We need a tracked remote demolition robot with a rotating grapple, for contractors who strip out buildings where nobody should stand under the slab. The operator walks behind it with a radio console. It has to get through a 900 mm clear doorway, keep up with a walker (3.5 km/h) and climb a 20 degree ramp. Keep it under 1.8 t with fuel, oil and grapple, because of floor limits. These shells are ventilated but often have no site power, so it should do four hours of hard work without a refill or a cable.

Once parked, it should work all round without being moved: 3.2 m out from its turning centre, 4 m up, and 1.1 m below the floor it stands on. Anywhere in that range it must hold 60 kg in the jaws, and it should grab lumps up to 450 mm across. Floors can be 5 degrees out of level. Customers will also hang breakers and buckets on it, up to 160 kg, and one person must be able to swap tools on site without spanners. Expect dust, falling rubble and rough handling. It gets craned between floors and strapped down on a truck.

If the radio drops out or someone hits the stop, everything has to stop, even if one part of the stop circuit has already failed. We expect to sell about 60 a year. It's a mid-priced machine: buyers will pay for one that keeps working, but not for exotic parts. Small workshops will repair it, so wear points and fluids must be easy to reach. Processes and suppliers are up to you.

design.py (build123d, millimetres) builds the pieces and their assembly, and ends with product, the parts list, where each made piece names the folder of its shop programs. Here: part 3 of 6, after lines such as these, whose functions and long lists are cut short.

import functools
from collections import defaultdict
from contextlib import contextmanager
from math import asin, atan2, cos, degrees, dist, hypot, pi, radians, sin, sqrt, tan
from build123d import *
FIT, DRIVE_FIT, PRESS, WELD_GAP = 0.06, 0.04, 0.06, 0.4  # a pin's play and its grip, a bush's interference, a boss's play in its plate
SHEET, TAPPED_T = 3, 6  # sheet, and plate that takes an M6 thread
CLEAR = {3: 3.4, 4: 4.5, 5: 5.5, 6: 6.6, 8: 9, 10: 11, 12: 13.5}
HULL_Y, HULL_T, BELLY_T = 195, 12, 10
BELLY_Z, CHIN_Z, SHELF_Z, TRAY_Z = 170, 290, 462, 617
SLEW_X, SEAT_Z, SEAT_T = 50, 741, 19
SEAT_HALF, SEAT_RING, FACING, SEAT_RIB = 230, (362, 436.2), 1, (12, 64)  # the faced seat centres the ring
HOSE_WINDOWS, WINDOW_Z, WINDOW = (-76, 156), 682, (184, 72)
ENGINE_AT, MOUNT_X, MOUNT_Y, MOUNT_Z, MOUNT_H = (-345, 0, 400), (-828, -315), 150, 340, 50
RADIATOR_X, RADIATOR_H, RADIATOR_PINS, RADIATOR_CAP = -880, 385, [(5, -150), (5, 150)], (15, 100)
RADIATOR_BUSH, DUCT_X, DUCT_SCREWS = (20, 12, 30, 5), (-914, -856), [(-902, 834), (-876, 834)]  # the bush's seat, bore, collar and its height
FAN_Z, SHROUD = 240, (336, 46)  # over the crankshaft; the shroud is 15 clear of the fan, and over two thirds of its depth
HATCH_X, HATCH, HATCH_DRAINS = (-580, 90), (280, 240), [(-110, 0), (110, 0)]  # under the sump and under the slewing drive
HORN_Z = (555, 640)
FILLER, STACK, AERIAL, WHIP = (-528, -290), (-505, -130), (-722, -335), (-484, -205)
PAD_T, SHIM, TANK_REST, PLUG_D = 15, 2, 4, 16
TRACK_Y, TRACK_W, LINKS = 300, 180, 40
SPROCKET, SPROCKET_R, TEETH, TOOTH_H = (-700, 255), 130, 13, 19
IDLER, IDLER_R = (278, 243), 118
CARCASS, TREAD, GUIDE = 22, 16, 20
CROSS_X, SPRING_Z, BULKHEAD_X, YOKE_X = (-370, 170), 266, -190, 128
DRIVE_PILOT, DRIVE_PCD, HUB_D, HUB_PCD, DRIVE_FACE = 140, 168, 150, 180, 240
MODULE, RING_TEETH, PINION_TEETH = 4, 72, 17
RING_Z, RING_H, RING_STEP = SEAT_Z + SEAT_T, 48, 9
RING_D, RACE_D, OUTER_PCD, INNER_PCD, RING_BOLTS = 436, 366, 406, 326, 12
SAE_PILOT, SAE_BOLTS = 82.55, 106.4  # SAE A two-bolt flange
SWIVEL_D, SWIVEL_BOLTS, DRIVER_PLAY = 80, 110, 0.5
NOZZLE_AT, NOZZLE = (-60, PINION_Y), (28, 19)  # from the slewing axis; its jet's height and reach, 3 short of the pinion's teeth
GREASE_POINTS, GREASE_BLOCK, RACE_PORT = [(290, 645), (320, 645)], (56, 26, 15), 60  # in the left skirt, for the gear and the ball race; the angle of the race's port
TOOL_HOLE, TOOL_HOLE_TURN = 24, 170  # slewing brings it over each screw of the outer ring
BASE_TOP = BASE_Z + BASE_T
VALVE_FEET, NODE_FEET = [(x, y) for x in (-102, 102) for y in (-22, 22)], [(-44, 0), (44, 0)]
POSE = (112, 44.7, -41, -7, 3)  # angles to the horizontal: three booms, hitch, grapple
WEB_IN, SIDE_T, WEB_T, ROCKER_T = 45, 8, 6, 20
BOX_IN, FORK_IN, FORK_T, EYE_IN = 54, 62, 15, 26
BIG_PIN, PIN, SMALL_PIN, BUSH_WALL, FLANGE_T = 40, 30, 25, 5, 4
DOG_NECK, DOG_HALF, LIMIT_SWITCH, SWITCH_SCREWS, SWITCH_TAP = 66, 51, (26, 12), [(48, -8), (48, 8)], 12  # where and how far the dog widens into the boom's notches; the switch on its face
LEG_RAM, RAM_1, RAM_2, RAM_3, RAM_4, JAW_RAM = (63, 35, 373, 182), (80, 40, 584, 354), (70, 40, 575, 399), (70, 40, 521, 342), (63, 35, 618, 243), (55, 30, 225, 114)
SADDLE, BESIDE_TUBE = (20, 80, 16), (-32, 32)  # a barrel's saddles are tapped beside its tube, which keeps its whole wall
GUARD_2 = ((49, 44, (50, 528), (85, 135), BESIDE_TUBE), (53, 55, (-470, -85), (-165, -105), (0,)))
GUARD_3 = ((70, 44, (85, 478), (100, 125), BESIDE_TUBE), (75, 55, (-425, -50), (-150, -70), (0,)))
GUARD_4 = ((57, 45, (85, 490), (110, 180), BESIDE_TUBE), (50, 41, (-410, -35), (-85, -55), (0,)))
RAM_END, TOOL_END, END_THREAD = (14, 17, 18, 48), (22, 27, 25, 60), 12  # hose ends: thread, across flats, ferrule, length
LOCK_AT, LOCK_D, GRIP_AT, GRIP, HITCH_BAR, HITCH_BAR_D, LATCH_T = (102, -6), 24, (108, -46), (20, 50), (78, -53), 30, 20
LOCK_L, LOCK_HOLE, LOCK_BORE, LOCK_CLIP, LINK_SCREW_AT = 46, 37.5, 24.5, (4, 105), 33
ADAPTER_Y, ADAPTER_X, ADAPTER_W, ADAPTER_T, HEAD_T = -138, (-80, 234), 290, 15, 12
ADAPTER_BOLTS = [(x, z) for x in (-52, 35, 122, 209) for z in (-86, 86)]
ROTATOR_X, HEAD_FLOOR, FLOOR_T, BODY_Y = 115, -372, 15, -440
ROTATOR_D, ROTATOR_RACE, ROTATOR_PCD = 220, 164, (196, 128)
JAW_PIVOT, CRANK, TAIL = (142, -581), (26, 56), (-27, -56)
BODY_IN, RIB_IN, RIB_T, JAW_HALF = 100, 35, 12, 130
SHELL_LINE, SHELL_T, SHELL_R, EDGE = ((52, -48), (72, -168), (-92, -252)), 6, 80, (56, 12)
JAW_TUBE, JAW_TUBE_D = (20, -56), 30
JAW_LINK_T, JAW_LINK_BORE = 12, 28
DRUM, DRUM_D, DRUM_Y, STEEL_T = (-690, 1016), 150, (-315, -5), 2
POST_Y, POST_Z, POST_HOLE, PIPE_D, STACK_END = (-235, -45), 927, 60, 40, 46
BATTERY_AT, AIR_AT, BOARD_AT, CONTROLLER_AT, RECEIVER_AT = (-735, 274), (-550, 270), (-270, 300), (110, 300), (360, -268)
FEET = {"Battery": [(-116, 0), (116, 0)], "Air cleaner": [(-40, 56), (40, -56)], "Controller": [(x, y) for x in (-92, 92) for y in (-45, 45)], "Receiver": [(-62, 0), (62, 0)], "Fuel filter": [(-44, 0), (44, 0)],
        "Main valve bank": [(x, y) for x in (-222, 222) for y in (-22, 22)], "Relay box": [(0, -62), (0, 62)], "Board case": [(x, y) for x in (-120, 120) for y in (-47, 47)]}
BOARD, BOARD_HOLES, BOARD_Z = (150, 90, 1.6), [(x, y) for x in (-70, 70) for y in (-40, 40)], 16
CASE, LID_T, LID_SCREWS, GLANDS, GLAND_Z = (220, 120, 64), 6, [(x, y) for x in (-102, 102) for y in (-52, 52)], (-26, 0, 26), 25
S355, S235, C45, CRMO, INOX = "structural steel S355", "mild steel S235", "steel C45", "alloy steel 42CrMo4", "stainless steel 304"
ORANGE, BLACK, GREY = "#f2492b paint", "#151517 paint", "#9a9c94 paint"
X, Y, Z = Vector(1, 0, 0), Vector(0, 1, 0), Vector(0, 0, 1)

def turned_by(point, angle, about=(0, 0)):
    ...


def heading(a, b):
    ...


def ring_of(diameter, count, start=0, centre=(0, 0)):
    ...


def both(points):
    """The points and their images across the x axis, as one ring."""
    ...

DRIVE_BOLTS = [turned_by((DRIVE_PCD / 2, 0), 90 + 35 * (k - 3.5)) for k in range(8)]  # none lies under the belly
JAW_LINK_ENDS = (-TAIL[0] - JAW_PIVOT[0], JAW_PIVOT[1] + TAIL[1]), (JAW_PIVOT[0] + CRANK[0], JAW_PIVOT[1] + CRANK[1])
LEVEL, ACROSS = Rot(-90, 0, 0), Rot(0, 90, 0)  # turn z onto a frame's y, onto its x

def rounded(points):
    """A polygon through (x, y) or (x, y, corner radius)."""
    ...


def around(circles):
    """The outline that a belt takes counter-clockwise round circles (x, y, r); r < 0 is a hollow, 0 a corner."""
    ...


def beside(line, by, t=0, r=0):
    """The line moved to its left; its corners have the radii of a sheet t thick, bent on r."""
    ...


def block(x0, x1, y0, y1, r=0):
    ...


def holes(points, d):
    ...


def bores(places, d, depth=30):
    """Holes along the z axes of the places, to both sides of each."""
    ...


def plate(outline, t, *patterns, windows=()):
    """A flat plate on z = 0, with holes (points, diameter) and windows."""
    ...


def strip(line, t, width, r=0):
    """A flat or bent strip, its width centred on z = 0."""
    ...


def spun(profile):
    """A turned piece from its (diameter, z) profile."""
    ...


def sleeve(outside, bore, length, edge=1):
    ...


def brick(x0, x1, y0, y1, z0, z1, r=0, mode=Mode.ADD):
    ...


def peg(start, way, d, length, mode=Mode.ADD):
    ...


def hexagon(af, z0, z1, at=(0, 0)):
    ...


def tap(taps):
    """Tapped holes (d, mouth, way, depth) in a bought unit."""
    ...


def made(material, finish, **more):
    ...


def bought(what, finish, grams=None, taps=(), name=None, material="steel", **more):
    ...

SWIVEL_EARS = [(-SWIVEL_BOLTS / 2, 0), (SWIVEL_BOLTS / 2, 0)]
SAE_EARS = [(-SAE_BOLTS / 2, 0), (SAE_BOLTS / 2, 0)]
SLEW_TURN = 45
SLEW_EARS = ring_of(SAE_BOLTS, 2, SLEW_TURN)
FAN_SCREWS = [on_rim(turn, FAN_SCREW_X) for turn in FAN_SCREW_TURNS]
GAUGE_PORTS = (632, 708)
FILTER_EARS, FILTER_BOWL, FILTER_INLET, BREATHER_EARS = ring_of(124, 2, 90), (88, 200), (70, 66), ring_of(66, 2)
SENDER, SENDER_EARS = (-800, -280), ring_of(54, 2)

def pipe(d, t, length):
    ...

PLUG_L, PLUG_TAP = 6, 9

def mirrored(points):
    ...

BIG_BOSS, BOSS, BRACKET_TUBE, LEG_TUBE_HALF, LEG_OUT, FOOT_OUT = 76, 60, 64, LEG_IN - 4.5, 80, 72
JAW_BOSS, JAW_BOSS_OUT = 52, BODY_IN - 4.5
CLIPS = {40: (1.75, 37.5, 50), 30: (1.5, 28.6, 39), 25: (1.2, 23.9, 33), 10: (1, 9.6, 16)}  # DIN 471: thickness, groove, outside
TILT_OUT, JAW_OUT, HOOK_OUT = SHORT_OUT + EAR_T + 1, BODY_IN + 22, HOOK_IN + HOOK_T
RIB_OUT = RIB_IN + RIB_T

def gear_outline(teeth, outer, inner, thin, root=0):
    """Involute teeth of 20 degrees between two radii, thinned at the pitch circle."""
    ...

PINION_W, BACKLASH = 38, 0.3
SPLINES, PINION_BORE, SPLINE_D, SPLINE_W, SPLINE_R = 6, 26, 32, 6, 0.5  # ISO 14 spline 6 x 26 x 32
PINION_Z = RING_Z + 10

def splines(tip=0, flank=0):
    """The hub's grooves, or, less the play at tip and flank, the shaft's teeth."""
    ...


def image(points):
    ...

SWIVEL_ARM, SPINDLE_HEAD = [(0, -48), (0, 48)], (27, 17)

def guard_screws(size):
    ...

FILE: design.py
@made(S355, BLACK)
def make_hook_gusset():
    return plate(rounded([(0, 0), (ADAPTER_W / 2 - HOOK_OUT - 1, 0), (ADAPTER_W / 2 - HOOK_OUT - 1, 10), (4, 62), (0, 62)]), 10)


@made(S355, BLACK)
def make_adapter_plate():
    return plate(block(*ADAPTER_X, -ADAPTER_W / 2, ADAPTER_W / 2, 12), ADAPTER_T, (ADAPTER_BOLTS, CLEAR[12]))


# ---------------------------------------------------------------- grapple

HEAD_TOP = ADAPTER_Y - ADAPTER_T - HEAD_T
HEAD_IN, HEAD_BAR, HEAD_TUBE, HEAD_SCREWS = 112, (184, -286), (33.7, 4), [(80, -312), (120, -312)]
HEAD_FRONT, HEAD_STRIP = (turned_by((200, HEAD_TOP), POSE[3] - POSE[4]), (240, HEAD_FLOOR)), (5, 60)  # the sides' front edges, and the strip along them


@made(S355, BLACK)
def make_head_top():
    return plate(block(ADAPTER_X[0], ADAPTER_X[1], -ADAPTER_W / 2, ADAPTER_W / 2, 12), HEAD_T, (ADAPTER_BOLTS, 12), windows=[block(ADAPTER_X[0] - 30, 212, -70, 70, 20)])


@made(S355, BLACK)
def make_head_side():
    rear = turned_by((-62, HEAD_TOP), POSE[3] - POSE[4])
    return plate(rounded([(-22, HEAD_FLOOR), *HEAD_FRONT[::-1], rear, (-88, -182, 20), (-22, -340, 20)]), HEAD_T, (HEAD_SCREWS, 6))


@made(S355, BLACK)
def make_head_strip():
    return plate(block(*HEAD_STRIP, -HEAD_IN - HEAD_T, HEAD_IN + HEAD_T), WEB_T)


@made(S355, BLACK)
def make_head_bar():
    return pipe(*HEAD_TUBE, 2 * HEAD_IN)


MOTOR_EARS = [(y, x) for x, y in SAE_EARS]
FLOOR_DRAINS, TOP_DRAINS = image(mirrored([(108, 90)])), image(mirrored([(90, 78)]))  # they also hold the plates while the seats are faced


@made(S355, BLACK)
def make_head_floor():
    with BuildPart() as floor:
        add(plate(block(-30 - ROTATOR_X, 248 - ROTATOR_X, -132, 132, 12), FLOOR_T, ([(0, 0)], SAE_PILOT + 0.5), (MOTOR_EARS + ring_of(ROTATOR_PCD[0], 8, 22.5), 10), (FLOOR_DRAINS, CLEAR[8])))
        peg((0, 0), Z, ROTATOR_D + 0.2, FACING, Mode.SUBTRACT)  # the ring's seat, faced after welding
    return floor.part


ROTOR_D, ROTOR_FLATS, LIP_W, FACED_T = 70, 50, 24, FLOOR_T - FACING
KEY_HOLE_AT, KEY_HOLE = turned_by((ROTATOR_PCD[0] / 2, 0), 55), 20  # the rotator brings it under each screw of the outer ring


@made(S355, BLACK)
def make_body_top():
    """The rotator's shaft turns it by two flats; the ring carries it."""
    socket = Face(Wire.make_circle(ROTOR_D / 2 + 0.3)) & block(-ROTOR_D, ROTOR_D, -ROTOR_FLATS / 2 - 0.3, ROTOR_FLATS / 2 + 0.3)
    with BuildPart() as top:
        add(plate(block(-110, 110, -BODY_IN - HEAD_T, BODY_IN + HEAD_T, 4), FLOOR_T, (ring_of(ROTATOR_PCD[1], 8, 22.5), CLEAR[10]), (TOP_DRAINS, CLEAR[8]), ([KEY_HOLE_AT], KEY_HOLE), windows=[socket]))
        peg((0, 0, FLOOR_T), -Z, ROTATOR_RACE, FACING, Mode.SUBTRACT)  # the ring's seat, faced after welding
    return top.part


@made(S355, BLACK)
def make_body_side():
    (x, y), top = JAW_PIVOT, BODY_Y - FACED_T
    outline = around([(106, top, 0), (-106, top, 0), (-x, y, 42), (-85, y - 32, 20), (85, y - 32, 20), (x, y, 42)])
    return plate(outline, HEAD_T, (mirrored([JAW_PIVOT]), BOSS + WELD_GAP))


@made(S355, BLACK)
def make_body_lip():
    knee = 87, JAW_PIVOT[1] - 52 - WEB_T / 2
    tip = turned_by((34, 0), 9, knee)
    return strip([(-tip[0], tip[1]), (-knee[0], knee[1]), knee, tip], WEB_T, LIP_W, 20)


@made("wear steel 450 HB", BLACK)
def make_jaw_shell():
    return strip(SHELL_LINE, SHELL_T, 2 * JAW_HALF, SHELL_R)


def on_shell(by, short):
    """A line beside the shell, its bend's radius following, which ends short of the edge."""
    start, knee, tip = beside(list(SHELL_LINE), by)
    return [start, (*knee[:2], SHELL_R + SHELL_T / 2 + by), turned_by((-short, 0), heading(knee, tip), tip)]


@made(S355, BLACK)
def make_jaw_rib():
    """The web inside the shell carries the bite to the boss and the cranks."""
    inside, back = on_shell(-SHELL_T / 2, 30), on_shell(SHELL_T / 2 + RIB_T, 0)
    with BuildPart() as rib:
        with BuildSketch():
            add(around([(*CRANK, 25), (0, 0, 36), (*TAIL, 25), (*inside[0], 0), (*back[0], 0), (88, 22, -40)]))
            add(rounded([(20, -20), *inside, on_shell(-SHELL_T / 2 - 8, 30)[2], (22, -154, 50), (-16, -70)]))
            holes([(0, 0)], JAW_BOSS + WELD_GAP)
            holes([CRANK, TAIL], SMALL_PIN)
        extrude(amount=RIB_T)
    return rib.part


@made(S355, BLACK)
def make_jaw_stiffener():
    skin, back = on_shell(SHELL_T / 2, 25), on_shell(SHELL_T / 2 + RIB_T, 0)
    return plate(rounded([*skin, on_shell(SHELL_T / 2 + 5, 25)[2], *back[1::-1]]), RIB_T)


@made(S355, BLACK)
def make_jaw_tube():
    return pipe(JAW_TUBE_D, SHEET, JAW_HALF - RIB_OUT)

@made("wear steel 450 HB", BLACK)
def make_jaw_cheek():
    tip = turned_by((EDGE[0] - 14, 0), heading(*SHELL_LINE[1:]), SHELL_LINE[2])
    outline = rounded([(-6, -34, 22), (60, -34, 26), (84, -172, 95), (tip[0] + 5, tip[1] - 9), (tip[0] - 2, tip[1] + 6), (4, -172, 90)])
    return plate(outline, 10, ([JAW_TUBE], JAW_TUBE_D - 2 * SHEET))


EDGE_ANGLE, EDGE_LAND = 30, (5, 6)
EDGE_SECTION = [(0, 0), (EDGE[0] - EDGE_LAND[0] / tan(radians(EDGE_ANGLE)), 0), *[(EDGE[0], z) for z in EDGE_LAND], (EDGE[0] - (EDGE[1] - EDGE_LAND[1]) / tan(radians(EDGE_ANGLE)), EDGE[1]), (0, EDGE[1])]


@made("wear steel 450 HB", "steel")
def make_jaw_edge():
    with BuildPart() as edge:
        extrude(Plane.XZ * rounded(EDGE_SECTION), JAW_HALF, both=True)
    return edge.part


@made(S355, BLACK)
def make_jaw_link():
    length = dist(*JAW_LINK_ENDS)
    outline = around([(0, 0, 24), (60, -62, -50), (length - 60, -62, -50), (length, 0, 24), (length - 60, 62, -50), (60, 62, -50)])
    return plate(outline, JAW_LINK_T, ([(0, 0), (length, 0)], JAW_LINK_BORE))


# ---------------------------------------------------------------- stop and fuse board

PLUG_PEGS, FUSE_PEGS = [(-66.3, -16.15), (66.3, -16.15), (-68.3, 18.1), (68.3, 13.8), (68.3, 22.2)], [(-36.4, 10.25), (-35.6, -3.25), (-35.6, -27.25)]


@made("FR4", "green plastic")
def make_stop_board():
    return plate(block(-BOARD[0] / 2, BOARD[0] / 2, -BOARD[1] / 2, BOARD[1] / 2, 3), BOARD[2], (BOARD_HOLES, 3.2), (PLUG_PEGS, 3), (FUSE_PEGS, 2.4))


CASE_TAPS = [(3, (x, y, BOARD_Z), (0, 0, -1), 7) for x, y in BOARD_HOLES] + [(4, (x, y, CASE[2]), (0, 0, -1), 12) for x, y in LID_SCREWS]


@bought("sealed case IP67, 220 x 120 x 64, polycarbonate, with flanges, threaded inserts and six M16 cable glands", "#b8bcc0 plastic", 480, CASE_TAPS, material="PC")
def make_board_case():
    x, y, h = CASE[0] / 2, CASE[1] / 2, CASE[2]
    with BuildPart() as case:
        footed(FEET["Board case"])
        brick(-x, x, -y, y, 0, h, 8)
        brick(3 - x, x - 3, 3 - y, y - 3, 6, h, 5, Mode.SUBTRACT)
        for points, d, top in ((BOARD_HOLES, 7, BOARD_Z), (LID_SCREWS, 12, h)):
            for at in points:
                peg(at, Z, d, top)
        for s in (1, -1):
            for at in GLANDS:
                peg((s * x, at, GLAND_Z), s * X, 20, 16)
                peg((s * (x - 4), at, GLAND_Z), s * X, 10, 20, Mode.SUBTRACT)
        tap(CASE_TAPS)
    return case.part


@bought("clear lid with foamed gasket, for the case 220 x 120", "clear", 170, material="PC")
def make_case_lid():
    x, y = CASE[0] / 2, CASE[1] / 2
    return plate(block(-x, x, -y, y, 8), LID_T, (LID_SCREWS, CLEAR[4]))


# ---------------------------------------------------------------- cylinders, bought

def ram_sizes(ram):
    """Tube diameter, pin, eye radius and width, neck, and where the oil room and the tube end."""
    bore, rod, closed, stroke = ram
    if ram == JAW_RAM:
        return bore + 10, SMALL_PIN, 22, 2 * RIB_IN - 2, 26, 34, 34 + stroke + 22, 34 + stroke + 44
    return bore + 12, PIN, 31, 2 * EYE_IN - 2, 42, 56, 56 + stroke + 40, 56 + stroke + 76


def ram_block(ram):
    """Where the valve block sits along the barrel."""
    return {LEG_RAM: 42, JAW_RAM: 40, RAM_1: 390, RAM_2: 380, RAM_3: 340, RAM_4: 325}[ram]


def ram_port(ram, k):
    """The mouth of port k (1 or -1), in the barrel's frame; it faces the barrel's eye."""
    return ram_block(ram), -ram_sizes(ram)[0] / 2 - (10 if ram in (LEG_RAM, JAW_RAM) else 18), 13 * k


def ram_eye(ram, way, guarded):
    """A grease nipple lies sunk in its rim."""
    _, pin, r, width, neck, *_ = ram_sizes(ram)
    out, floor = Vector(*turned_by((-way, 0), -60 * way * guarded)), pin / 2 + 4.5
    with BuildPart() as eye:
        with BuildSketch():
            Circle(r)
            add(block(0, way * neck, -r * 0.7, r * 0.7))
            holes([(0, 0)], pin + 0.1)  # its bronze bush is one with it
        extrude(amount=width / 2, both=True)
        peg(out * floor, out, 16, r, Mode.SUBTRACT)
        peg(out * floor, out, 6.5, r - floor - 1)
        peg((0, 0, 0), out, 2, r, Mode.SUBTRACT)
    return eye.part


def guard_taps(size):
    return [(5, (x, size[1], across), (0, -1, 0), 7) for x, across in guard_screws(size)]


def port_taps(ram):
    """The arm's cylinders show their hose ends."""
    return [] if ram in (LEG_RAM, JAW_RAM) else [(RAM_END[0], ram_port(ram, k), (1, 0, 0), END_THREAD + 3) for k in (1, -1)]


def barrel(ram, size=None):
    """Its eye lies at the origin and the rod leaves along x; the guard's saddles face +y, the valve block -y."""
    tube, _, _, _, neck, start, stop, end = ram_sizes(ram)
    x = ram_block(ram)
    with BuildPart() as part:
        add(ram_eye(ram, 1, bool(size)))
        add(ACROSS * spun([(0, neck), (tube - 8, neck), (tube, neck + 4), (tube, stop), (tube + 3, stop), (tube + 3, end - 2), (tube - 1, end), (0, end)]))
        brick(x, x + (40 if ram == LEG_RAM else 55), ram_port(ram, 0)[1] - 10, -tube / 4, -25, 25)
        for to in (start + 12, stop - 12):  # steel lines to both ends
            if not x - 9 < to < x + 64 and ram != LEG_RAM:
                peg((min(to, x + 9), -tube / 2 - 3, 0), X, 10, abs(to - x - 9))
        for at in size[3] if size else ():
            brick(at - SADDLE[0] / 2, at + SADDLE[0] / 2, SADDLE[2], size[1], -SADDLE[1] / 2, SADDLE[1] / 2)
        peg((start, 0, 0), X, ram[0], stop - start, Mode.SUBTRACT)
        peg((stop, 0, 0), X, ram[1] + 0.1, end - stop, Mode.SUBTRACT)
        tap(guard_taps(size) + port_taps(ram))
    return part.part


def rod(ram, size=None):
    """Its eye lies at the origin and the piston toward -x; an arm on the neck carries the guard."""
    bore, d, closed, stroke = ram
    _, _, _, _, neck, start, stop, _ = ram_sizes(ram)
    with BuildPart() as part:
        add(ram_eye(ram, -1, bool(size)))
        peg((start + 1 - closed, 0, 0), X, bore - 0.1, stop - start - stroke - 2)
        peg((start + 1 - closed, 0, 0), X, d, closed - start - neck)
        if size:
            brick(4 - neck, 14 - neck, 0, size[1] - 1, -12, 12)
            brick(size[3][0] - 12, 14 - neck, size[1] - 7, size[1], -12, 12)
        tap(guard_taps(size))
    return part.part


def cylinder(title, ram, sizes=(None, None)):
    bore, d, closed, stroke = ram
    what = f"hydraulic cylinder {bore}/{d} x {stroke}, 250 bar, cushioned, with load-holding valves that relieve at 250 bar, bronze-bushed eyes and grease nipples"
    tube, *_, end = ram_sizes(ram)
    steel = lambda outside, inside, length: pi / 4 * (outside**2 - inside**2) * length * 7.85e-3
    bought(what, BLACK, round(steel(tube, bore, end) + steel(bore, 0, 50) + 1500, -2), guard_taps(sizes[0]) + port_taps(ram), f"{title} barrel")(lambda: barrel(ram, sizes[0]))
    bought(what, "chrome", round(steel(d, 0, closed - 90) + steel(bore, 0, 30) + 900, -2), guard_taps(sizes[1]), f"{title} rod")(lambda: rod(ram, sizes[1]))


cylinder("Leg cylinder", LEG_RAM)
cylinder("Boom cylinder", RAM_1)
cylinder("Lift cylinder", RAM_2, GUARD_2)
cylinder("Reach cylinder", RAM_3, GUARD_3)
cylinder("Tilt cylinder", RAM_4, GUARD_4)
cylinder("Jaw cylinder", JAW_RAM)


# ---------------------------------------------------------------- power unit

def in_engine(x, y, z):
    return x - ENGINE_AT[0], y - ENGINE_AT[1], z - ENGINE_AT[2]


ENGINE_FEET = [in_engine(x, y, MOUNT_Z + MOUNT_H) for x in MOUNT_X for y in (-MOUNT_Y, MOUNT_Y)]
STARTER_Y = -126
GOVERNOR_AT, GOVERNOR_EARS, GOVERNOR_L = (-350, 130, 125), [(0, -26), (0, 26)], 45  # on the injection pump's end
ON_GOVERNOR = Plane(GOVERNOR_AT, x_dir=-Y, z_dir=-X).location
ENGINE_TAPS = [(10, (0, y, 0), (-1, 0, 0), 22) for y, _ in SAE_EARS] + [(8, in_engine(DRUM[0], y + s * 12, POST_Z), (0, -s, 0), 24) for y, s in zip(POST_Y, (-1, 1))]
ENGINE_TAPS += [(6, tuple((ON_GOVERNOR * Pos(*at)).position), (1, 0, 0), 14) for at in GOVERNOR_EARS]


@bought("diesel engine, 3 cylinders, water-cooled, 1.1 L, 18.5 kW at 3000 rpm, with fan, starter, 40 A alternator, glow plugs, stop solenoid, lagged exhaust, upright oil filter and SAE A pump drive", "#3b4a5a paint", 104000, ENGINE_TAPS, material="cast iron")
def make_engine():
    stack, air = in_engine(*STACK, POST_Z), AIR_AT[0] - ENGINE_AT[0]
    with BuildPart() as engine:
        add(ACROSS * spun([(0, -75), (300, -75), (300, -30), (170, 0), (SAE_PILOT + 0.1, 0), (SAE_PILOT + 0.1, -8), (19.1, -8), (19.1, -42), (0, -42)]))  # flywheel housing and coupling
        brick(-410, -70, -105, 105, -60, 230, 20)  # block
        brick(-385, -95, -88, 88, -175, -60, 30)  # sump
        brick(-400, -80, -95, 95, 230, 320, 15)  # head
        brick(-390, -90, -58, 58, 320, 375, 30)  # rocker cover
        peg((-187, 72, 320), Z, 40, 75)  # oil filler
        peg((-290, 80, 320), Z, 10, 90)  # dipstick
        peg((-290, 80, 410), Z, 26, 8)
        hexagon(19, -183, -175, (HATCH_X[0] - ENGINE_AT[0], 0))  # sump plug
        for x in (-345, -240, -135):
            peg((x, -125, 270), Y, 40, 250)  # ports
            peg((x, 76, 320), Z, 18, 45)  # injectors
        for y in (-130, 125):
            peg((-370, y, 270), X, 56, 260)  # manifolds
        peg((air, 125, 270), Z, 48, 60)  # air inlet
        peg((air, 125, 303), Y, 40, 45)
        peg((*stack[:2], 270), Z, STACK_END, stack[2] - 270)  # exhaust riser
        peg((*stack[:2], 280), Z, 66, 205)  # lagging
        peg((-378, -130, 270), X, 76, 276)
        peg(stack, -Z, PIPE_D + 0.2, 82, Mode.SUBTRACT)
        brick(stack[0] - 1, stack[0] + 1, stack[1] - STACK_END, stack[1], stack[2] - 22, stack[2], mode=Mode.SUBTRACT)  # slit for the clamp
        brick(-350, -200, 100, 160, 90, 200, 12)  # injection pump, with the stop solenoid
        peg((-200, 135, 160), X, 40, 70)
        brick(-80, 8, 15, 85, 165, 190, 20)
        peg((-27, 50, 190), Z, 76, 100)  # oil filter
        peg((-265, STARTER_Y, 70), X, 80, 195)  # starter
        peg((-200, STARTER_Y, 125), X, 44, 100)
        peg((-425, -110, 165), X, 112, 115)  # alternator
        for y, z, d in ((0, 0, 120), (0, FAN_Z, 90), (-110, 165, 64)):
            peg((-440, y, z), X, d, 32)  # pulleys
        extrude(Plane.YZ.offset(-436) * around([(0, 0, 62), (0, FAN_Z, 47), (-110, 165, 34)]), 10, dir=X)  # belt
        peg((-470, 0, FAN_Z), X, 70, 32)
        for k in range(7):
            with Locations(Pos(-457, 0, FAN_Z) * Rot(360 * k / 7, 0, 0) * Pos(0, 0, 90) * Rot(0, 0, 20)):
                Box(3, 62, 120)  # fan
        peg((-380, 60, 310), Z, 38, 135)  # thermostat
        peg((-405, 60, 425), X, 30, 25)
        peg((-415, 110, 84), X, 30, 40)  # water inlet
        for x, y, z in ENGINE_FEET:
            arm = (x - 20, -400) if x < 0 else (-60, x + 20)
            brick(*arm, *sorted((y * 0.6, y * 1.12)), z, z + 12)
            peg((x, y, z), Z, CLEAR[10], 12, Mode.SUBTRACT)
        x = DRUM[0] - ENGINE_AT[0]
        brick(x - 12, x + 12, POST_Y[0] - 12, POST_Y[1] + 12, 410, 430)  # the silencer's bracket
        brick(x - 12, x + 12, -90, -66, 320, 410)
        for y in POST_Y:
            brick(x - 12, x + 12, y - 12, y + 12, 430, POST_Z + 12 - ENGINE_AT[2])
        tap(ENGINE_TAPS)
    return engine.part


@bought("electric speed actuator for the injection pump's governor, 12 V 2 A PWM, 1000 to 3000 rpm, sprung to idle, with keyed plug", "zinc steel", 450)
def make_speed_actuator():
    with BuildPart() as actuator:
        footed(GOVERNOR_EARS, r=9)
        peg((0, 0, 0), Z, 36, GOVERNOR_L)
        brick(-26, 0, -7, 7, GOVERNOR_L - 20, GOVERNOR_L - 4, 2)  # plug
    return actuator.part


@bought("rubber buffer 50 x 50, M10 stud and M10 hole", "black rubber", 190, material="rubber",
        threads=[{"male": True, "d": 10, "pitch": 1.5, "from": (0, 0, 0), "to": (0, 0, -28)}, {"male": False, "d": 10, "pitch": 1.5, "from": (0, 0, MOUNT_H), "to": (0, 0, MOUNT_H - 16)}])
def make_engine_mount():
    return spun([(0, -28), (10, -28), (10, 0), (50, 0), (50, MOUNT_H), (10, MOUNT_H), (10, MOUNT_H - 16), (0, MOUNT_H - 16)])


def sae_flange(z0, t, turn=0):
    extrude(Pos(0, 0, z0) * Rot(0, 0, turn) * around([(*SAE_EARS[0], 14), (0, 0, 49), (*SAE_EARS[1], 14), (0, 0.01, 49)]), t, dir=Z)


@bought("axial piston pump 18 cm3, load sensing with power limit, 250 bar, SAE A", "#2a2d33 paint", 13500, material="cast iron")
def make_pump():
    with BuildPart() as pump:
        sae_flange(0, 12)
        peg((0, 0, -6), Z, SAE_PILOT, 6)
        peg((0, 0, -40), Z, 19, 34)
        peg((0, 0, 12), Z, 80, 30)
        brick(-42, 42, -62, 62, 42, 180, 20)
        brick(-25, 25, 62, 105, 70, 170, 6)  # regulator
        peg((0, -20, 180), Z, 40, 25)  # suction
        peg((0, 35, 180), Z, 26, 20)  # pressure
        bores(SAE_EARS, CLEAR[10])
    return pump.part


RADIATOR_PORTS = [(60, 825, 30), (110, 484, 30), (160, 806, 34), (160, 762, 34)]  # the oil's lie on the side away from the exhaust
RADIATOR_TAPS = [(6, tuple(at.position - Vector(RADIATOR_X, 0, SHELF_Z)), tuple(-at.z_axis.direction), 10) for at in FAN_SCREWS]


@bought("aluminium radiator and oil cooler, 360 x 380 x 50, oil side 100 L/min and 16 bar, G3/4, with a 3 bar bypass valve between its ports; fan shroud and four mounting pins", "aluminium", 12500, RADIATOR_TAPS, material="aluminium")
def make_radiator():
    _, pin, _, rest = RADIATOR_BUSH
    with BuildPart() as radiator:
        brick(-10, 40, -180, 180, rest, 40)
        brick(-10, 40, -180, 180, RADIATOR_H - 40, RADIATOR_H)
        brick(-6, 36, -178, 178, 40, RADIATOR_H - 40)
        with Locations(*[(-6, 0, z) for z in range(55, RADIATOR_H - 45, 12)]):
            Box(6, 340, 5, mode=Mode.SUBTRACT)  # fins
        centre = (36, 0, ENGINE_AT[2] + FAN_Z - SHELF_Z)
        peg(centre, X, SHROUD[0] + 4, SHROUD[1])
        peg(centre, X, *SHROUD, Mode.SUBTRACT)
        peg((*RADIATOR_CAP, RADIATOR_H), Z, 44, 22)
        for y, z, d in RADIATOR_PORTS:
            peg((30, y, z - SHELF_Z), X, d, 30)
        (y, hot, _), (_, cool, _) = RADIATOR_PORTS[2:]
        peg((46, y, cool - SHELF_Z), Z, 24, hot - cool + 30)  # the bypass: cold oil goes past the core
        for at in RADIATOR_PINS:
            peg((*at, rest), -Z, pin, rest + 6)
            peg((*at, RADIATOR_H), Z, pin, rest + 6)
        for _, mouth, way, depth in RADIATOR_TAPS:
            peg(Vector(mouth) + Vector(way), way, 9, depth - 1)  # rivet nuts for the fan guard
        tap(RADIATOR_TAPS)
    return radiator.part


@bought("rubber collar bush 12 x 20 x 8, collar 30 x 5, EPDM", "black rubber", 6, material="rubber EPDM")
def make_radiator_bush():
    seat, pin, collar, rest = RADIATOR_BUSH
    return spun([(pin, -8), (seat - 2, -8), (seat, -7), (seat, 0), (collar, 0), (collar, rest), (pin, rest)])


@bought("exhaust band clamp 44 to 47, with M6 bolt, stainless", "stainless steel", 45, material="stainless steel")
def make_exhaust_clamp():
    with BuildPart() as clamp:
        peg((0, 0, 0), Z, STACK_END + 4, 13)
        brick(-9, 9, -STACK_END / 2 - 14, -STACK_END / 3, 0, 13, 3)
        peg((-22, -STACK_END / 2 - 8, 6.5), X, 6, 36)
        peg((9, -STACK_END / 2 - 8, 6.5), X, 11, 5)
        peg((0, 0, 0), Z, STACK_END, 13, Mode.SUBTRACT)
    return clamp.part


def footed(feet, t=6, r=11, d=CLEAR[6]):
    """The foot of a unit: a plate round its screw holes."""
    xs, ys = [x for x, _ in feet], [y for _, y in feet]
    brick(min(xs) - r, max(xs) + r, min(ys) - r, max(ys) + r, 0, t, 5)
    bores(feet, d, t + 1)


@bought("dry air cleaner, 4 inch, upright, with foot", "black plastic", 1400, material="PP")
def make_air_cleaner():
    with BuildPart() as cleaner:
        footed(FEET["Air cleaner"])
        peg((0, 0, 6), Z, 108, 200)
        peg((0, 0, 196), Z, 116, 40)  # the element is drawn upward, through the hood's hatch
        peg((0, 0, 80), -Y, 40, 70)
        peg((0, 0, 160), X, 44, 62)
    return cleaner.part


@bought("diesel filter with water separator", "aluminium", 900, material="aluminium")
def make_fuel_filter():
    with BuildPart() as part:
        footed(FEET["Fuel filter"])
        peg((0, 0, 6), Z, 68, 85)
        brick(-24, 24, -24, 24, 91, 112, 8)
    return part.part


@bought("return filter 10 um, 100 L/min, G3/4, tank top, with 1.7 bar bypass and blockage switch", "aluminium", 1900, material="aluminium")
def make_return_filter():
    (d, depth), (reach, z) = FILTER_BOWL, FILTER_INLET
    with BuildPart() as part:
        footed(FILTER_EARS)
        peg((0, 0, -depth), Z, d, depth)
        peg((0, 0, 0), Z, d + 16, z + 24)
        peg((0, 0, z), -X, 40, reach)
    return part.part


@bought("filler breather 40 um with strainer, low level switch and oil temperature sender", "zinc steel", 300)
def make_oil_breather():
    with BuildPart() as part:
        footed(BREATHER_EARS, r=9)
        add(spun([(0, -160), (14, -160), (14, -90), (40, -90), (40, 0), (48, 0), (48, 45), (42, 52), (0, 52)]))
    return part.part


@bought("fuel level sender with suction and return pipes", "zinc steel", 350)
def make_fuel_sender():
    with BuildPart() as part:
        footed(SENDER_EARS, r=9)
        add(spun([(0, -310), (14, -310), (14, -20), (31, -20), (31, 0), (40, 0), (40, 18), (0, 18)]))
    return part.part


@bought("vented fuel cap 60 mm, push-on", "black plastic", 90, material="PA6")
def make_fuel_cap():
    with BuildPart() as cap:
        add(spun([(60.2, -18), (80, -18), (80, 22), (72, 28), (0, 28), (0, 0), (60.2, 0), (60.2, -10.2), (59, -11), (60.2, -15)]))
        with PolarLocations(42, 12):
            Cylinder(4, 80, mode=Mode.SUBTRACT)
    return cap.part


@bought("sight gauge, 76 mm centres, for two hollow screws", "chrome", 150, material="aluminium")
def make_level_gauge():
    rise = GAUGE_PORTS[1] - GAUGE_PORTS[0]
    with BuildPart() as gauge:
        extrude(around([(0, 0, 15), (0, rise, 15)]), 11)
        peg((0, 12, 11), Y, 16, rise - 24)
        bores([(0, 0), (0, rise)], CLEAR[6])
    return gauge.part


PLUG_RING = (20, 16.2, 1.5)


@bought("screw plug DIN908 M16x1.5, steel, hexagon socket 8", "zinc steel", 22, threads=[{"male": True, "d": PLUG_D, "pitch": 1.5, "from": (0, 0, -2.25), "to": (0, 0, -12)}])
def make_drain_plug():
    with BuildPart() as plug:
        add(spun([(0, -12), (PLUG_D - 2, -12), (PLUG_D, -11), (PLUG_D, 0), (21, 0), (21, 2.5), (20, 3), (0, 3)]))
        extrude(Pos(0, 0, 3) * rounded(ring_of(8 / cos(pi / 6), 6)), 7.5, dir=-Z, mode=Mode.SUBTRACT)
    return plug.part


@bought("flat sealing ring DIN 7603 16 x 20 x 1.5, copper, for M16", "copper", 1.4, material="copper")
def make_plug_ring():
    return sleeve(*PLUG_RING, 0.1)


@bought("slotted shim 50 x 50 x 2, slot 13, stainless; chosen to fill the gap", "stainless steel", 33, material="stainless steel")
def make_tank_shim():
    return plate(block(-25, 25, -25, 25, 4), SHIM, windows=[block(-6.5, 6.5, -40, 6.5, 6.5)])


@bought("self-adhesive rubber pad 70 x 70 x 4, NBR", "black rubber", 25, material="rubber NBR")
def make_tank_rest():
    return plate(block(-35, 35, -35, 35, 5), TANK_REST)


SECTIONS, INLET, SENSE, VALVE_H, VALVE_END = (-36, 0, 36, 72), -68, -84, 95, 92
MAIN_SHIFT, MID_PORTS, MID_SENSE, MID_H = 120, (52, 22), 18, 80  # the main bank's two rows of sections, and the ports of the inlet block between them
MAIN_SECTIONS = {end: [s * (MAIN_SHIFT + x) for x in SECTIONS] for end, s in (("rear", -1), ("front", 1))}


def valve_sections(sections):
    """Each has two coils and two ports."""
    for x in sections:
        peg((x, -70, 46), Y, 32, 140)
        brick(x - 18.5, x - 17.5, -36, 36, 78, 81, mode=Mode.SUBTRACT)
        for y in (-18, 18):
            hexagon(19, 80, VALVE_H, (x, y))


def coil_ducts(x0, x1):
    for y in (-52, 52):
        brick(x0, x1, y - 8, y + 8, 58, 70)  # the coils' wiring, with a keyed socket


@bought("proportional valve bank, 4 sections, load sensing, 60 L/min, 250 bar, coils 12 V 1.5 A", "#2a2d33 paint", 13000, material="cast iron")
def make_valve_bank():
    with BuildPart() as bank:
        footed(VALVE_FEET, 8, 9)
        brick(-VALVE_END, VALVE_END, -35, 35, 0, 80)
        valve_sections(SECTIONS)
        for y in (-18, 18):
            hexagon(19, 80, VALVE_H, (INLET, y))
        hexagon(11, 80, VALVE_H, (SENSE, 0))
        coil_ducts(INLET - 14, SECTIONS[-1] + 10)
        brick(INLET - 14, INLET + 10, -52, 52, 58, 70)
    return bank.part


@bought("proportional valve bank, 8 sections on tie rods with a mid inlet and carry-over, load sensing, P G1/2, T G3/4, 100 L/min, 250 bar, coils 12 V 1.5 A", "#2a2d33 paint", 26000, material="cast iron")
def make_main_valve_bank():
    (x, y), end, middle = MID_PORTS, MAIN_SHIFT + VALVE_END, MAIN_SHIFT + SECTIONS[0] - 12
    with BuildPart() as bank:
        footed(FEET["Main valve bank"], 8, 9)
        brick(-middle, middle, -42, 42, 0, MID_H - 10)
        for s, sections in zip((-1, 1), MAIN_SECTIONS.values()):
            brick(*sorted((s * middle, s * end)), -35, 35, 0, 80)
            valve_sections(sections)
            for af, at in ((27, (s * x, y)), (32, (s * x, -y)), (14, (s * MID_SENSE, 0))):
                hexagon(af, MID_H - 10, MID_H, at)
        coil_ducts(10 - end, end - 10)
    return bank.part


# ---------------------------------------------------------------- travel, slewing and rotator drives, bought

TRAVEL = "hydraulic travel drive, two-speed piston motor with planetary gearbox 30:1, spring brake and face seal, 900 N m"
DRIVE_TAPS = [(10, (x, y, 0), (0, 0, 1), 15) for x, y in DRIVE_BOLTS]
HUB_FACE = TRACK_Y - 10 - DRIVE_FACE
HUB_TAPS = [(10, (x, y, HUB_FACE), (0, 0, -1), 15) for x, y in ring_of(HUB_PCD, 9)]


@bought(TRAVEL, BLACK, 11000, DRIVE_TAPS)
def make_travel_motor():
    with BuildPart() as motor:
        add(spun([(0, -80), (112, -80), (120, -72), (120, -20), (DRIVE_PILOT, -20), (DRIVE_PILOT, 0), (192, 0), (192, 15), (110, 15), (110, 50), (120, 50), (120, 80), (0, 80)]))
        brick(-42, 42, -32, 32, -112, -80, 4)  # counterbalance valve, with ports to both sides
        tap(DRIVE_TAPS)
    return motor.part


@bought(TRAVEL, BLACK, 13000, HUB_TAPS)
def make_travel_hub():
    end = 140
    with BuildPart() as hub:
        add(spun([(110.2, 15.2), (156, 15.2), (156, HUB_FACE - 15), (204, HUB_FACE - 15), (204, HUB_FACE), (HUB_D, HUB_FACE), (HUB_D, end - 4), (HUB_D - 8, end), (0, end), (0, 80.2), (120.2, 80.2), (120.2, 49.8), (110.2, 49.8)]))
        for at in ring_of(120, 8) + ring_of(56, 2, 90):
            hexagon(13, end, end + 5, at)
        tap(HUB_TAPS)
    return hub.part


def track_line(lift):
    return around([(*SPROCKET, SPROCKET_R + lift), (*IDLER, IDLER_R + lift)])


@bought("rubber track 180 x 72 x 40, steel cords and core bars", "#232323 rubber", 39000, material="rubber")
def make_rubber_track():
    path = track_line(CARCASS - 3).outer_wire()
    links = lambda shift: [Plane(path.position_at(u := (k + shift) / LINKS % 1), x_dir=path.tangent_at(u), z_dir=Z).location for k in range(LINKS)]
    with BuildPart() as track:
        extrude(track_line(CARCASS) - track_line(0), TRACK_W / 2, both=True)
        for s, shift in ((1, 0), (-1, 0.5)):
            lug = rounded([(-22, 0), (-14, -3 - TREAD), (14, -3 - TREAD), (22, 0)])
            extrude([at * Pos(0, 0, s * 8) * lug for at in links(shift)], TRACK_W / 2 - 8, dir=s * Z)
            horn = rounded([(-17, CARCASS - 8), (17, CARCASS - 8), (8, CARCASS - 3 + GUIDE), (-8, CARCASS - 3 + GUIDE)])
            extrude([at * Pos(0, 0, s * 15) * horn for at in links(0)], 12, dir=s * Z)
        with BuildSketch():
            with Locations(SPROCKET):
                Circle(SPROCKET_R + TOOTH_H + 0.02)
        extrude(amount=11, both=True, mode=Mode.SUBTRACT)  # the teeth's pockets are drawn as one groove
    return track.part


@bought("track tensioner, grease cylinder with recoil spring 12 kN", "#2a2d33 paint", 7500)
def make_tensioner():
    length = YOKE_X - BULKHEAD_X
    coils = [p for z in range(14, 130, 22) for p in ((56, z), (84, z + 3), (84, z + 15), (56, z + 18))]
    with BuildPart() as part:
        add(spun([(0, -14), (30, -14), (30, 0), (86, 0), (86, 12), (56, 12), *coils, (56, 146), (86, 146), (86, 156), (58, 156), (58, 265), (40, 265), (40, length), (30, length), (30, length + 14), (0, length + 14)]))
    return part.part


def race(d, z0, z1, side):
    """One side of a ball race, with its V."""
    m, d = (z0 + z1) / 2, d + side * 0.2
    return [(d, z0), (d, m - 7), (d + 10, m), (d, m + 7), (d, z1)]


SLEW_RING = "four-point ball slewing ring 436 x 57, inner gear module 4 x 72, with lip seals and a grease port in the outer ring"
RACE_MOUTH = (*turned_by((RING_D / 2, 0), RACE_PORT), (RING_STEP + RING_H) / 2)
RING_TAPS = [(12, (x, y, RING_H + RING_STEP), (0, 0, -1), 26) for x, y in ring_of(INNER_PCD, RING_BOLTS, 15)]


@bought(SLEW_RING, "blackened steel", 15500)
def make_outer_slew_ring():
    with BuildPart() as ring:
        add(spun([(RING_D, RING_H), (RING_D, 0), (RACE_D + 0.2, 0), *race(RACE_D, RING_STEP, RING_H, 1)]))
        for at in ring_of(OUTER_PCD, RING_BOLTS, 15):
            peg(at, Z, CLEAR[12], RING_H, Mode.SUBTRACT)
            peg((*at, RING_H - 13), Z, 20, 13, Mode.SUBTRACT)
        peg(RACE_MOUTH, turned_by((-1, 0), RACE_PORT), 6, (RING_D - RACE_D) / 2, Mode.SUBTRACT)
    return ring.part


@bought(SLEW_RING, "steel", 13500, RING_TAPS)
def make_inner_slew_ring():
    pitch, top = MODULE * RING_TEETH / 2, RING_H + RING_STEP
    with BuildPart() as ring:
        add(spun([(200, top), (200, RING_STEP), *race(RACE_D, RING_STEP, RING_H, -1), (RACE_D - 0.2, top)]))
        extrude(gear_outline(RING_TEETH, pitch + 1.25 * MODULE, pitch - 0.85 * MODULE, -BACKLASH), top, dir=Z, mode=Mode.SUBTRACT)
        tap(RING_TAPS)
    return ring.part


SLEW_MOTOR = "orbital motor 250 cm3 with taper roller bearings for 25 kN on the shaft, spring brake and crossover valves, SAE A, spline 6 x 26 x 32"
SLEW_FLANGE, SWIVEL_FLANGE = 18, 16
SHAFT_TOP = PINION_Z + PINION_W - SEAT_Z
SHAFT_TAPS = [(8, (0, 0, SHAFT_TOP - 0.5), (0, 0, -1), 22)]


@bought(SLEW_MOTOR, "#2a2d33 paint", 15000, material="cast iron")
def make_slew_motor():
    with BuildPart() as motor:
        sae_flange(-SLEW_FLANGE, SLEW_FLANGE, SLEW_TURN)
        add(spun([(0, -235), (80, -235), (88, -231), (88, -SLEW_FLANGE), (SAE_PILOT, -SLEW_FLANGE), (SAE_PILOT, 6), (0, 6)]))
        brick(36, 88, -24, 24, -91, -31)  # valve block
        peg((0, 0, -80), Z, 40.1, 86, Mode.SUBTRACT)
        bores(SLEW_EARS, CLEAR[12], SLEW_FLANGE)
    return motor.part


@bought(SLEW_MOTOR, "steel", 1200, SHAFT_TAPS)
def make_slew_shaft():
    seat = PINION_Z - SEAT_Z
    with BuildPart() as part:
        add(spun([(0, -80), (40, -80), (40, seat), (PINION_BORE - 0.02, seat), (PINION_BORE - 0.02, SHAFT_TOP - 0.5), (0, SHAFT_TOP - 0.5)]))
        extrude([Pos(0, 0, seat) * tooth for tooth in splines(0.3, 0.02)], PINION_W - 1, dir=Z)
        tap(SHAFT_TAPS)
    return part.part


SWIVEL = "rotary oil swivel, 4 ways, P G1/2, T G3/4, 250 bar, with 6 slip rings 16 A and angle encoder"
SWIVEL_TOP = BASE_TOP - SEAT_Z


@bought(SWIVEL, "steel", 7000)
def make_swivel_housing():
    with BuildPart() as housing:
        extrude(Pos(0, 0, -SWIVEL_FLANGE) * around([(*SWIVEL_EARS[0], 12), (0, 0, 46), (*SWIVEL_EARS[1], 12), (0, 0.01, 46)]), SWIVEL_FLANGE, dir=Z)
        add(spun([(0, -190), (60, -190), (60, -150), (88, -150), (88, 0), (SWIVEL_D, 0), (SWIVEL_D, 18), (0, 18)]))
        brick(-2, 60, -60, -14, -104, -24)  # ports
        peg((0, 0, -140), Z, 64.1, 160, Mode.SUBTRACT)
        peg((0, 0, -130.1), Z, 72.1, 10.2, Mode.SUBTRACT)  # its thrust bearing
        bores(SWIVEL_EARS, CLEAR[10], SWIVEL_FLANGE)
    return housing.part


@bought(SWIVEL, "steel", 4500)
def make_swivel_spindle():
    x, y = SPINDLE_HEAD
    with BuildPart() as spindle:
        peg((0, 0, -140), Z, 64, 139 + SWIVEL_TOP)
        peg((0, 0, -130), Z, 72, 10)
        brick(-x, x, -y, y, SWIVEL_TOP - 1, SWIVEL_TOP + 36, 4)  # ports
    return spindle.part


@made(S235, ORANGE)
def make_swivel_driver():
    """Its window turns the spindle and leaves it free to float."""
    outline, (x, y) = rounded(both([(-40, 26, 8), (-12, 58, 8), (12, 58, 8), (40, 26, 8)])), [v + DRIVER_PLAY for v in SPINDLE_HEAD]
    return plate(outline, 5, (SWIVEL_ARM, CLEAR[6]), windows=[block(-x, x, -y, y, 3)])


ROTATOR_RING = "four-point ball slewing ring 220 x 54, with lip seals and a grease port in the outer ring"
ROTATOR_H = HEAD_FLOOR - FACED_T - BODY_Y
ROTATOR_TAPS = [(10, (x, y, 0), (0, 0, 1), 24) for x, y in ring_of(ROTATOR_PCD[1], 8, 22.5)]

ROTATOR_PORT = (0, ROTATOR_D / 2, (4 + ROTATOR_H) / 2)  # on the left
ROTATOR_GREASE = [(6, ROTATOR_PORT, (0, -1, 0), (ROTATOR_D - ROTATOR_RACE) / 2 - 4)]


@bought(ROTATOR_RING, BLACK, 5400, ROTATOR_GREASE)
def make_outer_rotator_ring():
    with BuildPart() as ring:
        add(spun([(ROTATOR_D, ROTATOR_H), (ROTATOR_D, 4), *race(ROTATOR_RACE, 4, ROTATOR_H, 1)]))
        for at in ring_of(ROTATOR_PCD[0], 8, 22.5):
            peg(at, Z, CLEAR[10], ROTATOR_H, Mode.SUBTRACT)
            peg(at, Z, 17, ROTATOR_H - 36, Mode.SUBTRACT)
        tap(ROTATOR_GREASE)
    return ring.part


@bought(ROTATOR_RING, "steel", 4900, ROTATOR_TAPS)
def make_inner_rotator_ring():
    with BuildPart() as ring:
        add(spun([(96, ROTATOR_H - 4), (96, 0), (ROTATOR_RACE - 0.2, 0), *race(ROTATOR_RACE, 4, ROTATOR_H, -1)[:-1], (ROTATOR_RACE - 0.2, ROTATOR_H - 4)]))
        tap(ROTATOR_TAPS)
    return ring.part


ROTATOR = "orbital rotator motor 200 cm3 with two-way oil swivel and relief block, SAE A"
ROTOR_END = BODY_Y - HEAD_FLOOR
MANIFOLD_X, MANIFOLD_PORTS = -250, image([(55, 18), (97, 18)])  # above the head's floor, and beside its middle
MANIFOLD_TAPS = [(TOOL_END[0], (MANIFOLD_X, y, z), (1, 0, 0), END_THREAD + 3) for z, y in MANIFOLD_PORTS]


@bought(ROTATOR, BLACK, 9500, MANIFOLD_TAPS, material="cast iron")
def make_rotator_motor():
    with BuildPart() as motor:
        with Locations(Rot(0, 0, 90)):
            add(plate(around([(*SAE_EARS[0], 14), (0, 0, 49), (*SAE_EARS[1], 14), (0, 0.01, 49)]), 12, (SAE_EARS, CLEAR[10])))
        add(spun([(0, -6), (SAE_PILOT, -6), (SAE_PILOT, 112), (74, 120), (0, 120)]))
        brick(MANIFOLD_X, -30, -45, 45, 40, 122, 4)
        peg((0, 0, -6), Z, ROTOR_D + 0.1, 60, Mode.SUBTRACT)
        peg((0, 0, 19.9), Z, ROTOR_D + 6.1, 10.2, Mode.SUBTRACT)  # its thrust bearing
        tap(MANIFOLD_TAPS)
    return motor.part


@bought(ROTATOR, "steel", 3200)
def make_rotator_shaft():
    with BuildPart() as part:
        peg((0, 0, ROTOR_END - FACED_T), Z, ROTOR_D, 54 + FACED_T - ROTOR_END)
        for y in (ROTOR_FLATS / 2, -ROTOR_FLATS / 2 - 20):
            brick(-40, 40, y, y + 20, ROTOR_END - FACED_T, ROTOR_END + 1, mode=Mode.SUBTRACT)
        peg((0, 0, ROTOR_END - 37), Z, 35, 37)
        peg((0, 0, 20), Z, ROTOR_D + 6, 10)
    return part.part


# ---------------------------------------------------------------- electrics, bought

@bought("starter battery 12 V 44 Ah, 207 x 175 x 175, with hold-down ledges", "black plastic", 11500, material="PP")
def make_battery():
    with BuildPart() as battery:
        footed(FEET["Battery"])
        brick(-103, 103, -87, 87, 0, 158, 8)
        for x in (-75, 75):
            peg((x, -55, 158), Z, 18, 17)
    return battery.part


def sealed_box(feet, length, width, height, plugs):
    """A potted unit with keyed sockets on its top."""
    with BuildPart() as box:
        footed(feet)
        brick(-length / 2, length / 2, -width / 2, width / 2, 0, height, 8)
        for x in plugs:
            brick(x - 14, x + 14, -11, 11, height, height + 16, 4)
    return box.part


@bought("mobile controller 12 V, CAN, 24 PWM outputs 2 A, IP67", "aluminium", 1200, material="aluminium")
def make_controller():
    return sealed_box(FEET["Controller"], 165, 116, 42, (-55, -18, 18, 55))


@bought("radio receiver 12 V 3 W, CAN, two stop contacts, IP67", "#d8b020 plastic", 600, material="PA6")
def make_receiver():
    return sealed_box(FEET["Receiver"], 105, 90, 50, (-22, 22))


@bought("CAN module 12 V, 16 PWM outputs 2 A, 2 outputs 4 A and 4 inputs, IP67", "black plastic", 450, material="PA6")
def make_turret_module():
    return sealed_box(NODE_FEET, 72, 52, 36, (-18, 18))

@bought("sealed relay and fuse box 12 V, IP67: start relay 50 A, glow relay 70 A, horn relay 20 A, coils 0.2 A; fuses 30, 40 and 5 A", "black plastic", 380, material="PA6")
def make_relay_box():
    return sealed_box(FEET["Relay box"], 48, 100, 60, (0,))


ISOLATOR_STUDS = [(-12, 0, -62), (12, 0, -62)]


@bought("battery isolator switch 12 V 250 A, removable key, IP67, M22x1.5 neck", "red plastic", 210, material="PA6", threads=[{"male": True, "d": 22, "pitch": 1.5, "from": (0, 0, 0.5), "to": (0, 0, 15)}])
def make_battery_isolator():
    with BuildPart() as switch:
        add(spun([(0, -46), (44, -46), (48, -42), (48, 0), (22, 0), (22, 15), (0, 15)]))
        brick(-9, 9, -3, 3, 15, 42, 2)  # key
        for at in ISOLATOR_STUDS:
            peg(at, Z, 10, 16)
    return switch.part


@bought("inductive limit switch 12 V, 26 x 26 x 12, range 8 mm, normally closed, with lead, IP67", "#d8b020 plastic", 30, material="PA6")
def make_limit_switch():
    """The stop bar comes over its end ten degrees before it meets the dog."""
    size, height = LIMIT_SWITCH
    return plate(block(DOG_NECK - size, DOG_NECK, -size / 2, size / 2, 2), height, (SWITCH_SCREWS, CLEAR[4]))


@bought("LED work lamp 12 V 27 W with foot", "chrome", 650, material="aluminium")
def make_work_lamp():
    with BuildPart() as lamp:
        footed([(-32, 0)], d=CLEAR[8])
        brick(-22, -16, -14, 14, 0, 130)
        extrude(Plane.YZ.offset(-18) * block(-44, 44, 88, 186, 12), 40, dir=X)
        for y in (-26, 0, 26):
            for z in (108, 137, 166):
                peg((18, y, z), X, 22, 4, Mode.SUBTRACT)
    return lamp.part


HORN_TAPS = [(6, (0, z - HORN_Z[0], 0), (0, 0, -1), 10) for z in HORN_Z]


@bought("disc horn 12 V 3 A with bracket", "black plastic", 260, HORN_TAPS)
def make_horn():
    with BuildPart() as horn:
        brick(-10, 10, -12, HORN_Z[1] - HORN_Z[0] + 12, -10, 0)
        peg((0, 42, -40), Z, 72, 30)
        tap(HORN_TAPS)
    return horn.part


@bought("stub aerial 433 MHz on a pot magnet", "black plastic", 70, material="PA6")
def make_aerial():
    return spun([(0, 0), (44, 0), (44, 8), (18, 16), (14, 34), (0, 34)])


@bought("quarter-wave whip aerial 433 MHz on a pot magnet", "black plastic", 45, material="PA6")
def make_whip_aerial():
    return spun([(0, 0), (28, 0), (28, 6), (10, 14), (6, 32), (2.5, 34), (2.5, 175), (0, 175)])


STOP = "emergency stop button 22 mm, 40 mm head, twist release, 2 NC"


@bought(STOP, "red plastic", 50, material="PA6", threads=[{"male": True, "d": 22, "pitch": 1.5, "from": (0, 0, -0.5), "to": (0, 0, -13)}])
def make_stop_button():
    return spun([(0, -47), (19, -47), (19, -13), (22, -13), (22, 0), (29.5, 0), (29.5, 11), (20, 11), (20, 20), (40, 22), (40, 33), (28, 39), (0, 39)])


def ring_nut(af, d, h):
    with BuildPart() as nut:
        hexagon(af, 0, h)
        add(spun([(d, 0), (af, 0), (af * 1.2, af * 0.058), (af * 1.2, h - af * 0.058), (af, h), (d, h)]), mode=Mode.INTERSECT)
    return nut.part


@bought("hex lock nut M22x1.5, 27 across flats, 7 high", "zinc steel", 15, threads=[{"male": False, "d": 22, "pitch": 1.5, "from": (0, 0, 0), "to": (0, 0, 7)}])
def make_bulkhead_nut():
    return ring_nut(27, 22, 7)


COUPLING_ENDS = (-82, 165)


@bought("flat-face quick coupling ISO 16028 size 10, both halves, with M22x1.5 bulkhead", "zinc steel", 620, threads=[{"male": True, "d": 22, "pitch": 1.5, "from": (0, 0, 0), "to": (0, 0, -30)}])
def make_quick_coupling():
    rear, front = COUPLING_ENDS
    with BuildPart() as coupling:
        add(spun([(0, rear), (19.5, rear), (19.5, -45), (15, -45), (15, -30), (22, -30), (22, 0), (24, 0), (24, 40), (31, 42), (31, 88), (24, 90), (24, 112), (16, 112), (16, 122), (23, 122), (23, front), (0, front)]))
        hexagon(27, 0, 14)
        hexagon(27, 94, 110)
    return coupling.part


def hose_end(d, af, ferrule, length):
    """The stud and the swivel nut on it are drawn as one with the ferrule"""
    with BuildPart() as end:
        add(spun([(0, -END_THREAD), (d - 2, -END_THREAD), (d, 1 - END_THREAD), (d, 20), (d - 3, 20), (d - 3, 23), (ferrule, 24), (ferrule, length), (0, length)]))
        hexagon(af, 0, 6)
        hexagon(af, 8, 20)
    return end.part


for title, size, bore in (("Ram hose end", RAM_END, 8), ("Tool hose end", TOOL_END, 12)):
    bought(f"crimped hose end DN {bore} with straight stud M{size[0]}x1.5, ISO 8434-1", "zinc steel", size[0] * size[3] // 9, name=title,
           threads=[{"male": True, "d": size[0], "pitch": 1.5, "from": (0, 0, -END_THREAD), "to": (0, 0, 0)}])(lambda size=size: hose_end(*size))


@bought("oblong open grommet for a window 184 x 72 in 12 mm plate", "black rubber", 45, material="rubber EPDM")
def make_window_grommet():
    w, h = WINDOW[0] / 2, WINDOW[1] / 2
    with BuildPart() as grommet:
        for lip, z0, z1 in ((6, 0, 2), (0, -HULL_T, 0), (0.8, -HULL_T - 2, -HULL_T)):
            brick(-w - lip, w + lip, -h - lip, h + lip, z0, z1, 14 + lip)
        brick(1.2 - w, w - 1.2, 1.2 - h, h - 1.2, -HULL_T - 2, 2, 12.8, Mode.SUBTRACT)
    return grommet.part


@bought("push-in blanking plug for a 24 mm hole, EPDM", "black rubber", 6, material="rubber EPDM")
def make_blanking_plug():
    return spun([(TOOL_HOLE - 6, -12), (TOOL_HOLE - 2, -12), (TOOL_HOLE, -9), (TOOL_HOLE, 0), (TOOL_HOLE + 6, 0), (TOOL_HOLE + 6, 3), (0, 3), (0, 0), (TOOL_HOLE - 6, 0)])


@bought("dust cap for size 10 coupling, on a cord", "red plastic", 12, material="PVC")
def make_dust_cap():
    return spun([(0, 0), (14, 0), (34, -8), (38, -30), (38, -36), (32, -36), (30, -10), (0, -10)])


@bought("cone grease nipple M6 x 1, straight, 7 across flats", "zinc steel", 3, threads=[{"male": True, "d": 6, "pitch": 1, "from": (0, 0, -5.5), "to": (0, 0, 0)}])
def make_grease_nipple():
    with BuildPart() as nipple:
        add(spun([(0, -5.5), (6, -5.5), (6, 3), (4.5, 5), (6.5, 8), (4, 10.5), (0, 10.5)]))
        hexagon(7, 0, 3)
    return nipple.part


@bought("grease nozzle for open gears, angled, M10, for a 6 mm line", "brass", 40, material="brass", threads=[{"male": True, "d": 10, "pitch": 1.5, "from": (0, 0, -SEAT_T - FACING), "to": (0, 0, 0)}])
def make_grease_nozzle():
    height, reach = NOZZLE
    with BuildPart() as nozzle:
        add(spun([(0, -SEAT_T - 12), (8, -SEAT_T - 12), (8, -SEAT_T - FACING), (10, -SEAT_T - FACING), (10, 0), (12, 0), (12, height + 6), (0, height + 6)]))
        hexagon(14, 0, 7)
        peg((0, 0, height), X, 7, reach)
        peg((0, 0, height), X, 3, reach, Mode.SUBTRACT)
        peg((0, 0, -SEAT_T - 12), Z, 3, SEAT_T + 14 + height, Mode.SUBTRACT)
    return nozzle.part


@bought("taper screw plug M6 x 1, hexagon socket 3", "zinc steel", 1, threads=[{"male": True, "d": 6, "pitch": 1, "from": (0, 0, -PLUG_L), "to": (0, 0, 0)}])
def make_oil_plug():
    with BuildPart() as plug:
        add(spun([(0, -PLUG_L), (5, -PLUG_L), (6, 0.5 - PLUG_L), (6, 0), (0, 0)]))
        extrude(rounded(ring_of(3 / cos(pi / 6), 6)), 3, dir=-Z, mode=Mode.SUBTRACT)
    return plug.part


@bought("wrapped composite bush 25 x 28 x 12", "tin-plated steel", 11, material="mild steel strip with sintered bronze and PTFE lining")
def make_link_bush():
    return sleeve(JAW_LINK_BORE, SMALL_PIN, JAW_LINK_T, 0.3)


@bought("implement pin 24 mm with head, 35 mm grip, 4.5 mm cross hole, zinc-plated", "zinc steel", 200, material="free-cutting steel")
def make_lock_pin():
    with BuildPart() as pin:
        add(spun([(0, -LOCK_L), (LOCK_D - 4, -LOCK_L), (LOCK_D, 3.5 - LOCK_L), (LOCK_D, 0), (36, 0), (36, 4), (32, 6), (0, 6)]))
        bores([Pos(0, 0, -LOCK_HOLE) * ACROSS], 4.5)
    return pin.part


@bought("R-clip 4 x 105, for 17 to 25 mm pin, zinc-plated", "zinc steel", 23, material="spring steel", flexible=True)
def make_lock_clip():
    (wire, length), loop, bend, y = LOCK_CLIP, 12, 10, 16
    grip = (LOCK_D + wire) / 2 + 0.02
    x = sqrt((grip + bend) ** 2 - y**2)
    back, f, g = -x - sqrt((bend + loop) ** 2 - (y - loop) ** 2), loop / (loop + bend), grip / (grip + bend)
    tip = length + back - loop - wire / 2
    with BuildPart() as clip:
        with BuildLine() as path:
            leg = Line((tip, 0), (back, 0))
            for point in ((back - f * (x + back), loop + f * (y - loop)), (-g * x, g * y), (g * x, g * y), (x + 0.77 * bend, y - 0.64 * bend)):
                leg = TangentArc(leg @ 1, point, tangent=leg % 1)
        with BuildSketch(Plane((tip, 0, 0), z_dir=-X)):
            Circle(wire / 2)
        sweep(path=path.line)
    return clip.part


# ---------------------------------------------------------------- standard fasteners

HEX, CAP, BUTTON = {6: (10, 4), 8: (13, 5.3), 10: (16, 6.4), 12: (18, 7.5)}, {3: (5.5, 2.5), 4: (7, 3), 6: (10, 5), 8: (13, 6), 10: (16, 8), 12: (18, 10)}, {5: (9.5, 2.75, 3), 6: (10.5, 3.3, 4)}


def make_screw(kind, d, length):
    with BuildPart() as screw:
        shank = [(0, -length), (d - 1.2, -length), (d, 0.6 - length), (d, 0)]
        if kind == "ISO4017":
            af, h = HEX[d]
            hexagon(af, 0, h)
            add(spun([(0, 0), (af * 1.2, 0), (af * 1.2, h - af * 0.058), (af, h), (0, h)]), mode=Mode.INTERSECT)
            add(spun(shank + [(0, 0)]))
        else:
            head, h, key = BUTTON[d] if kind == "ISO7380" else (CAP[d][0], d, CAP[d][1])
            crown = [(head, 0.5), (head * 0.85, h * 0.55), (head * 0.5, h)] if kind == "ISO7380" else [(head, h * 0.9), (head * 0.9, h)]
            add(spun(shank + [(head, 0), *crown, (0, h)]))
            extrude(Pos(0, 0, h * 0.45) * rounded(ring_of(key / cos(pi / 6), 6)), h, dir=Z, mode=Mode.SUBTRACT)
    return screw.part


def standard(kind, d, length, finish="zinc steel"):
    name = {"ISO4017": "Bolt", "ISO4762": "Cap screw", "ISO7380": "Button screw"}[kind] + f" M{d}x{length}" + (" black" if "black" in finish else "")
    bought(f"{kind} M{d}x{length}", finish, name=name)(lambda: make_screw(kind, d, length))
    return name


def make_circlip(d):
    t, groove, outside = CLIPS[d]
    return plate(around([(0, 0, outside / 2 - 1), (0, 1, outside / 2 - 1)]), t, ([(0, 0)], groove), windows=[block(-2, 2, -outside, 0)])
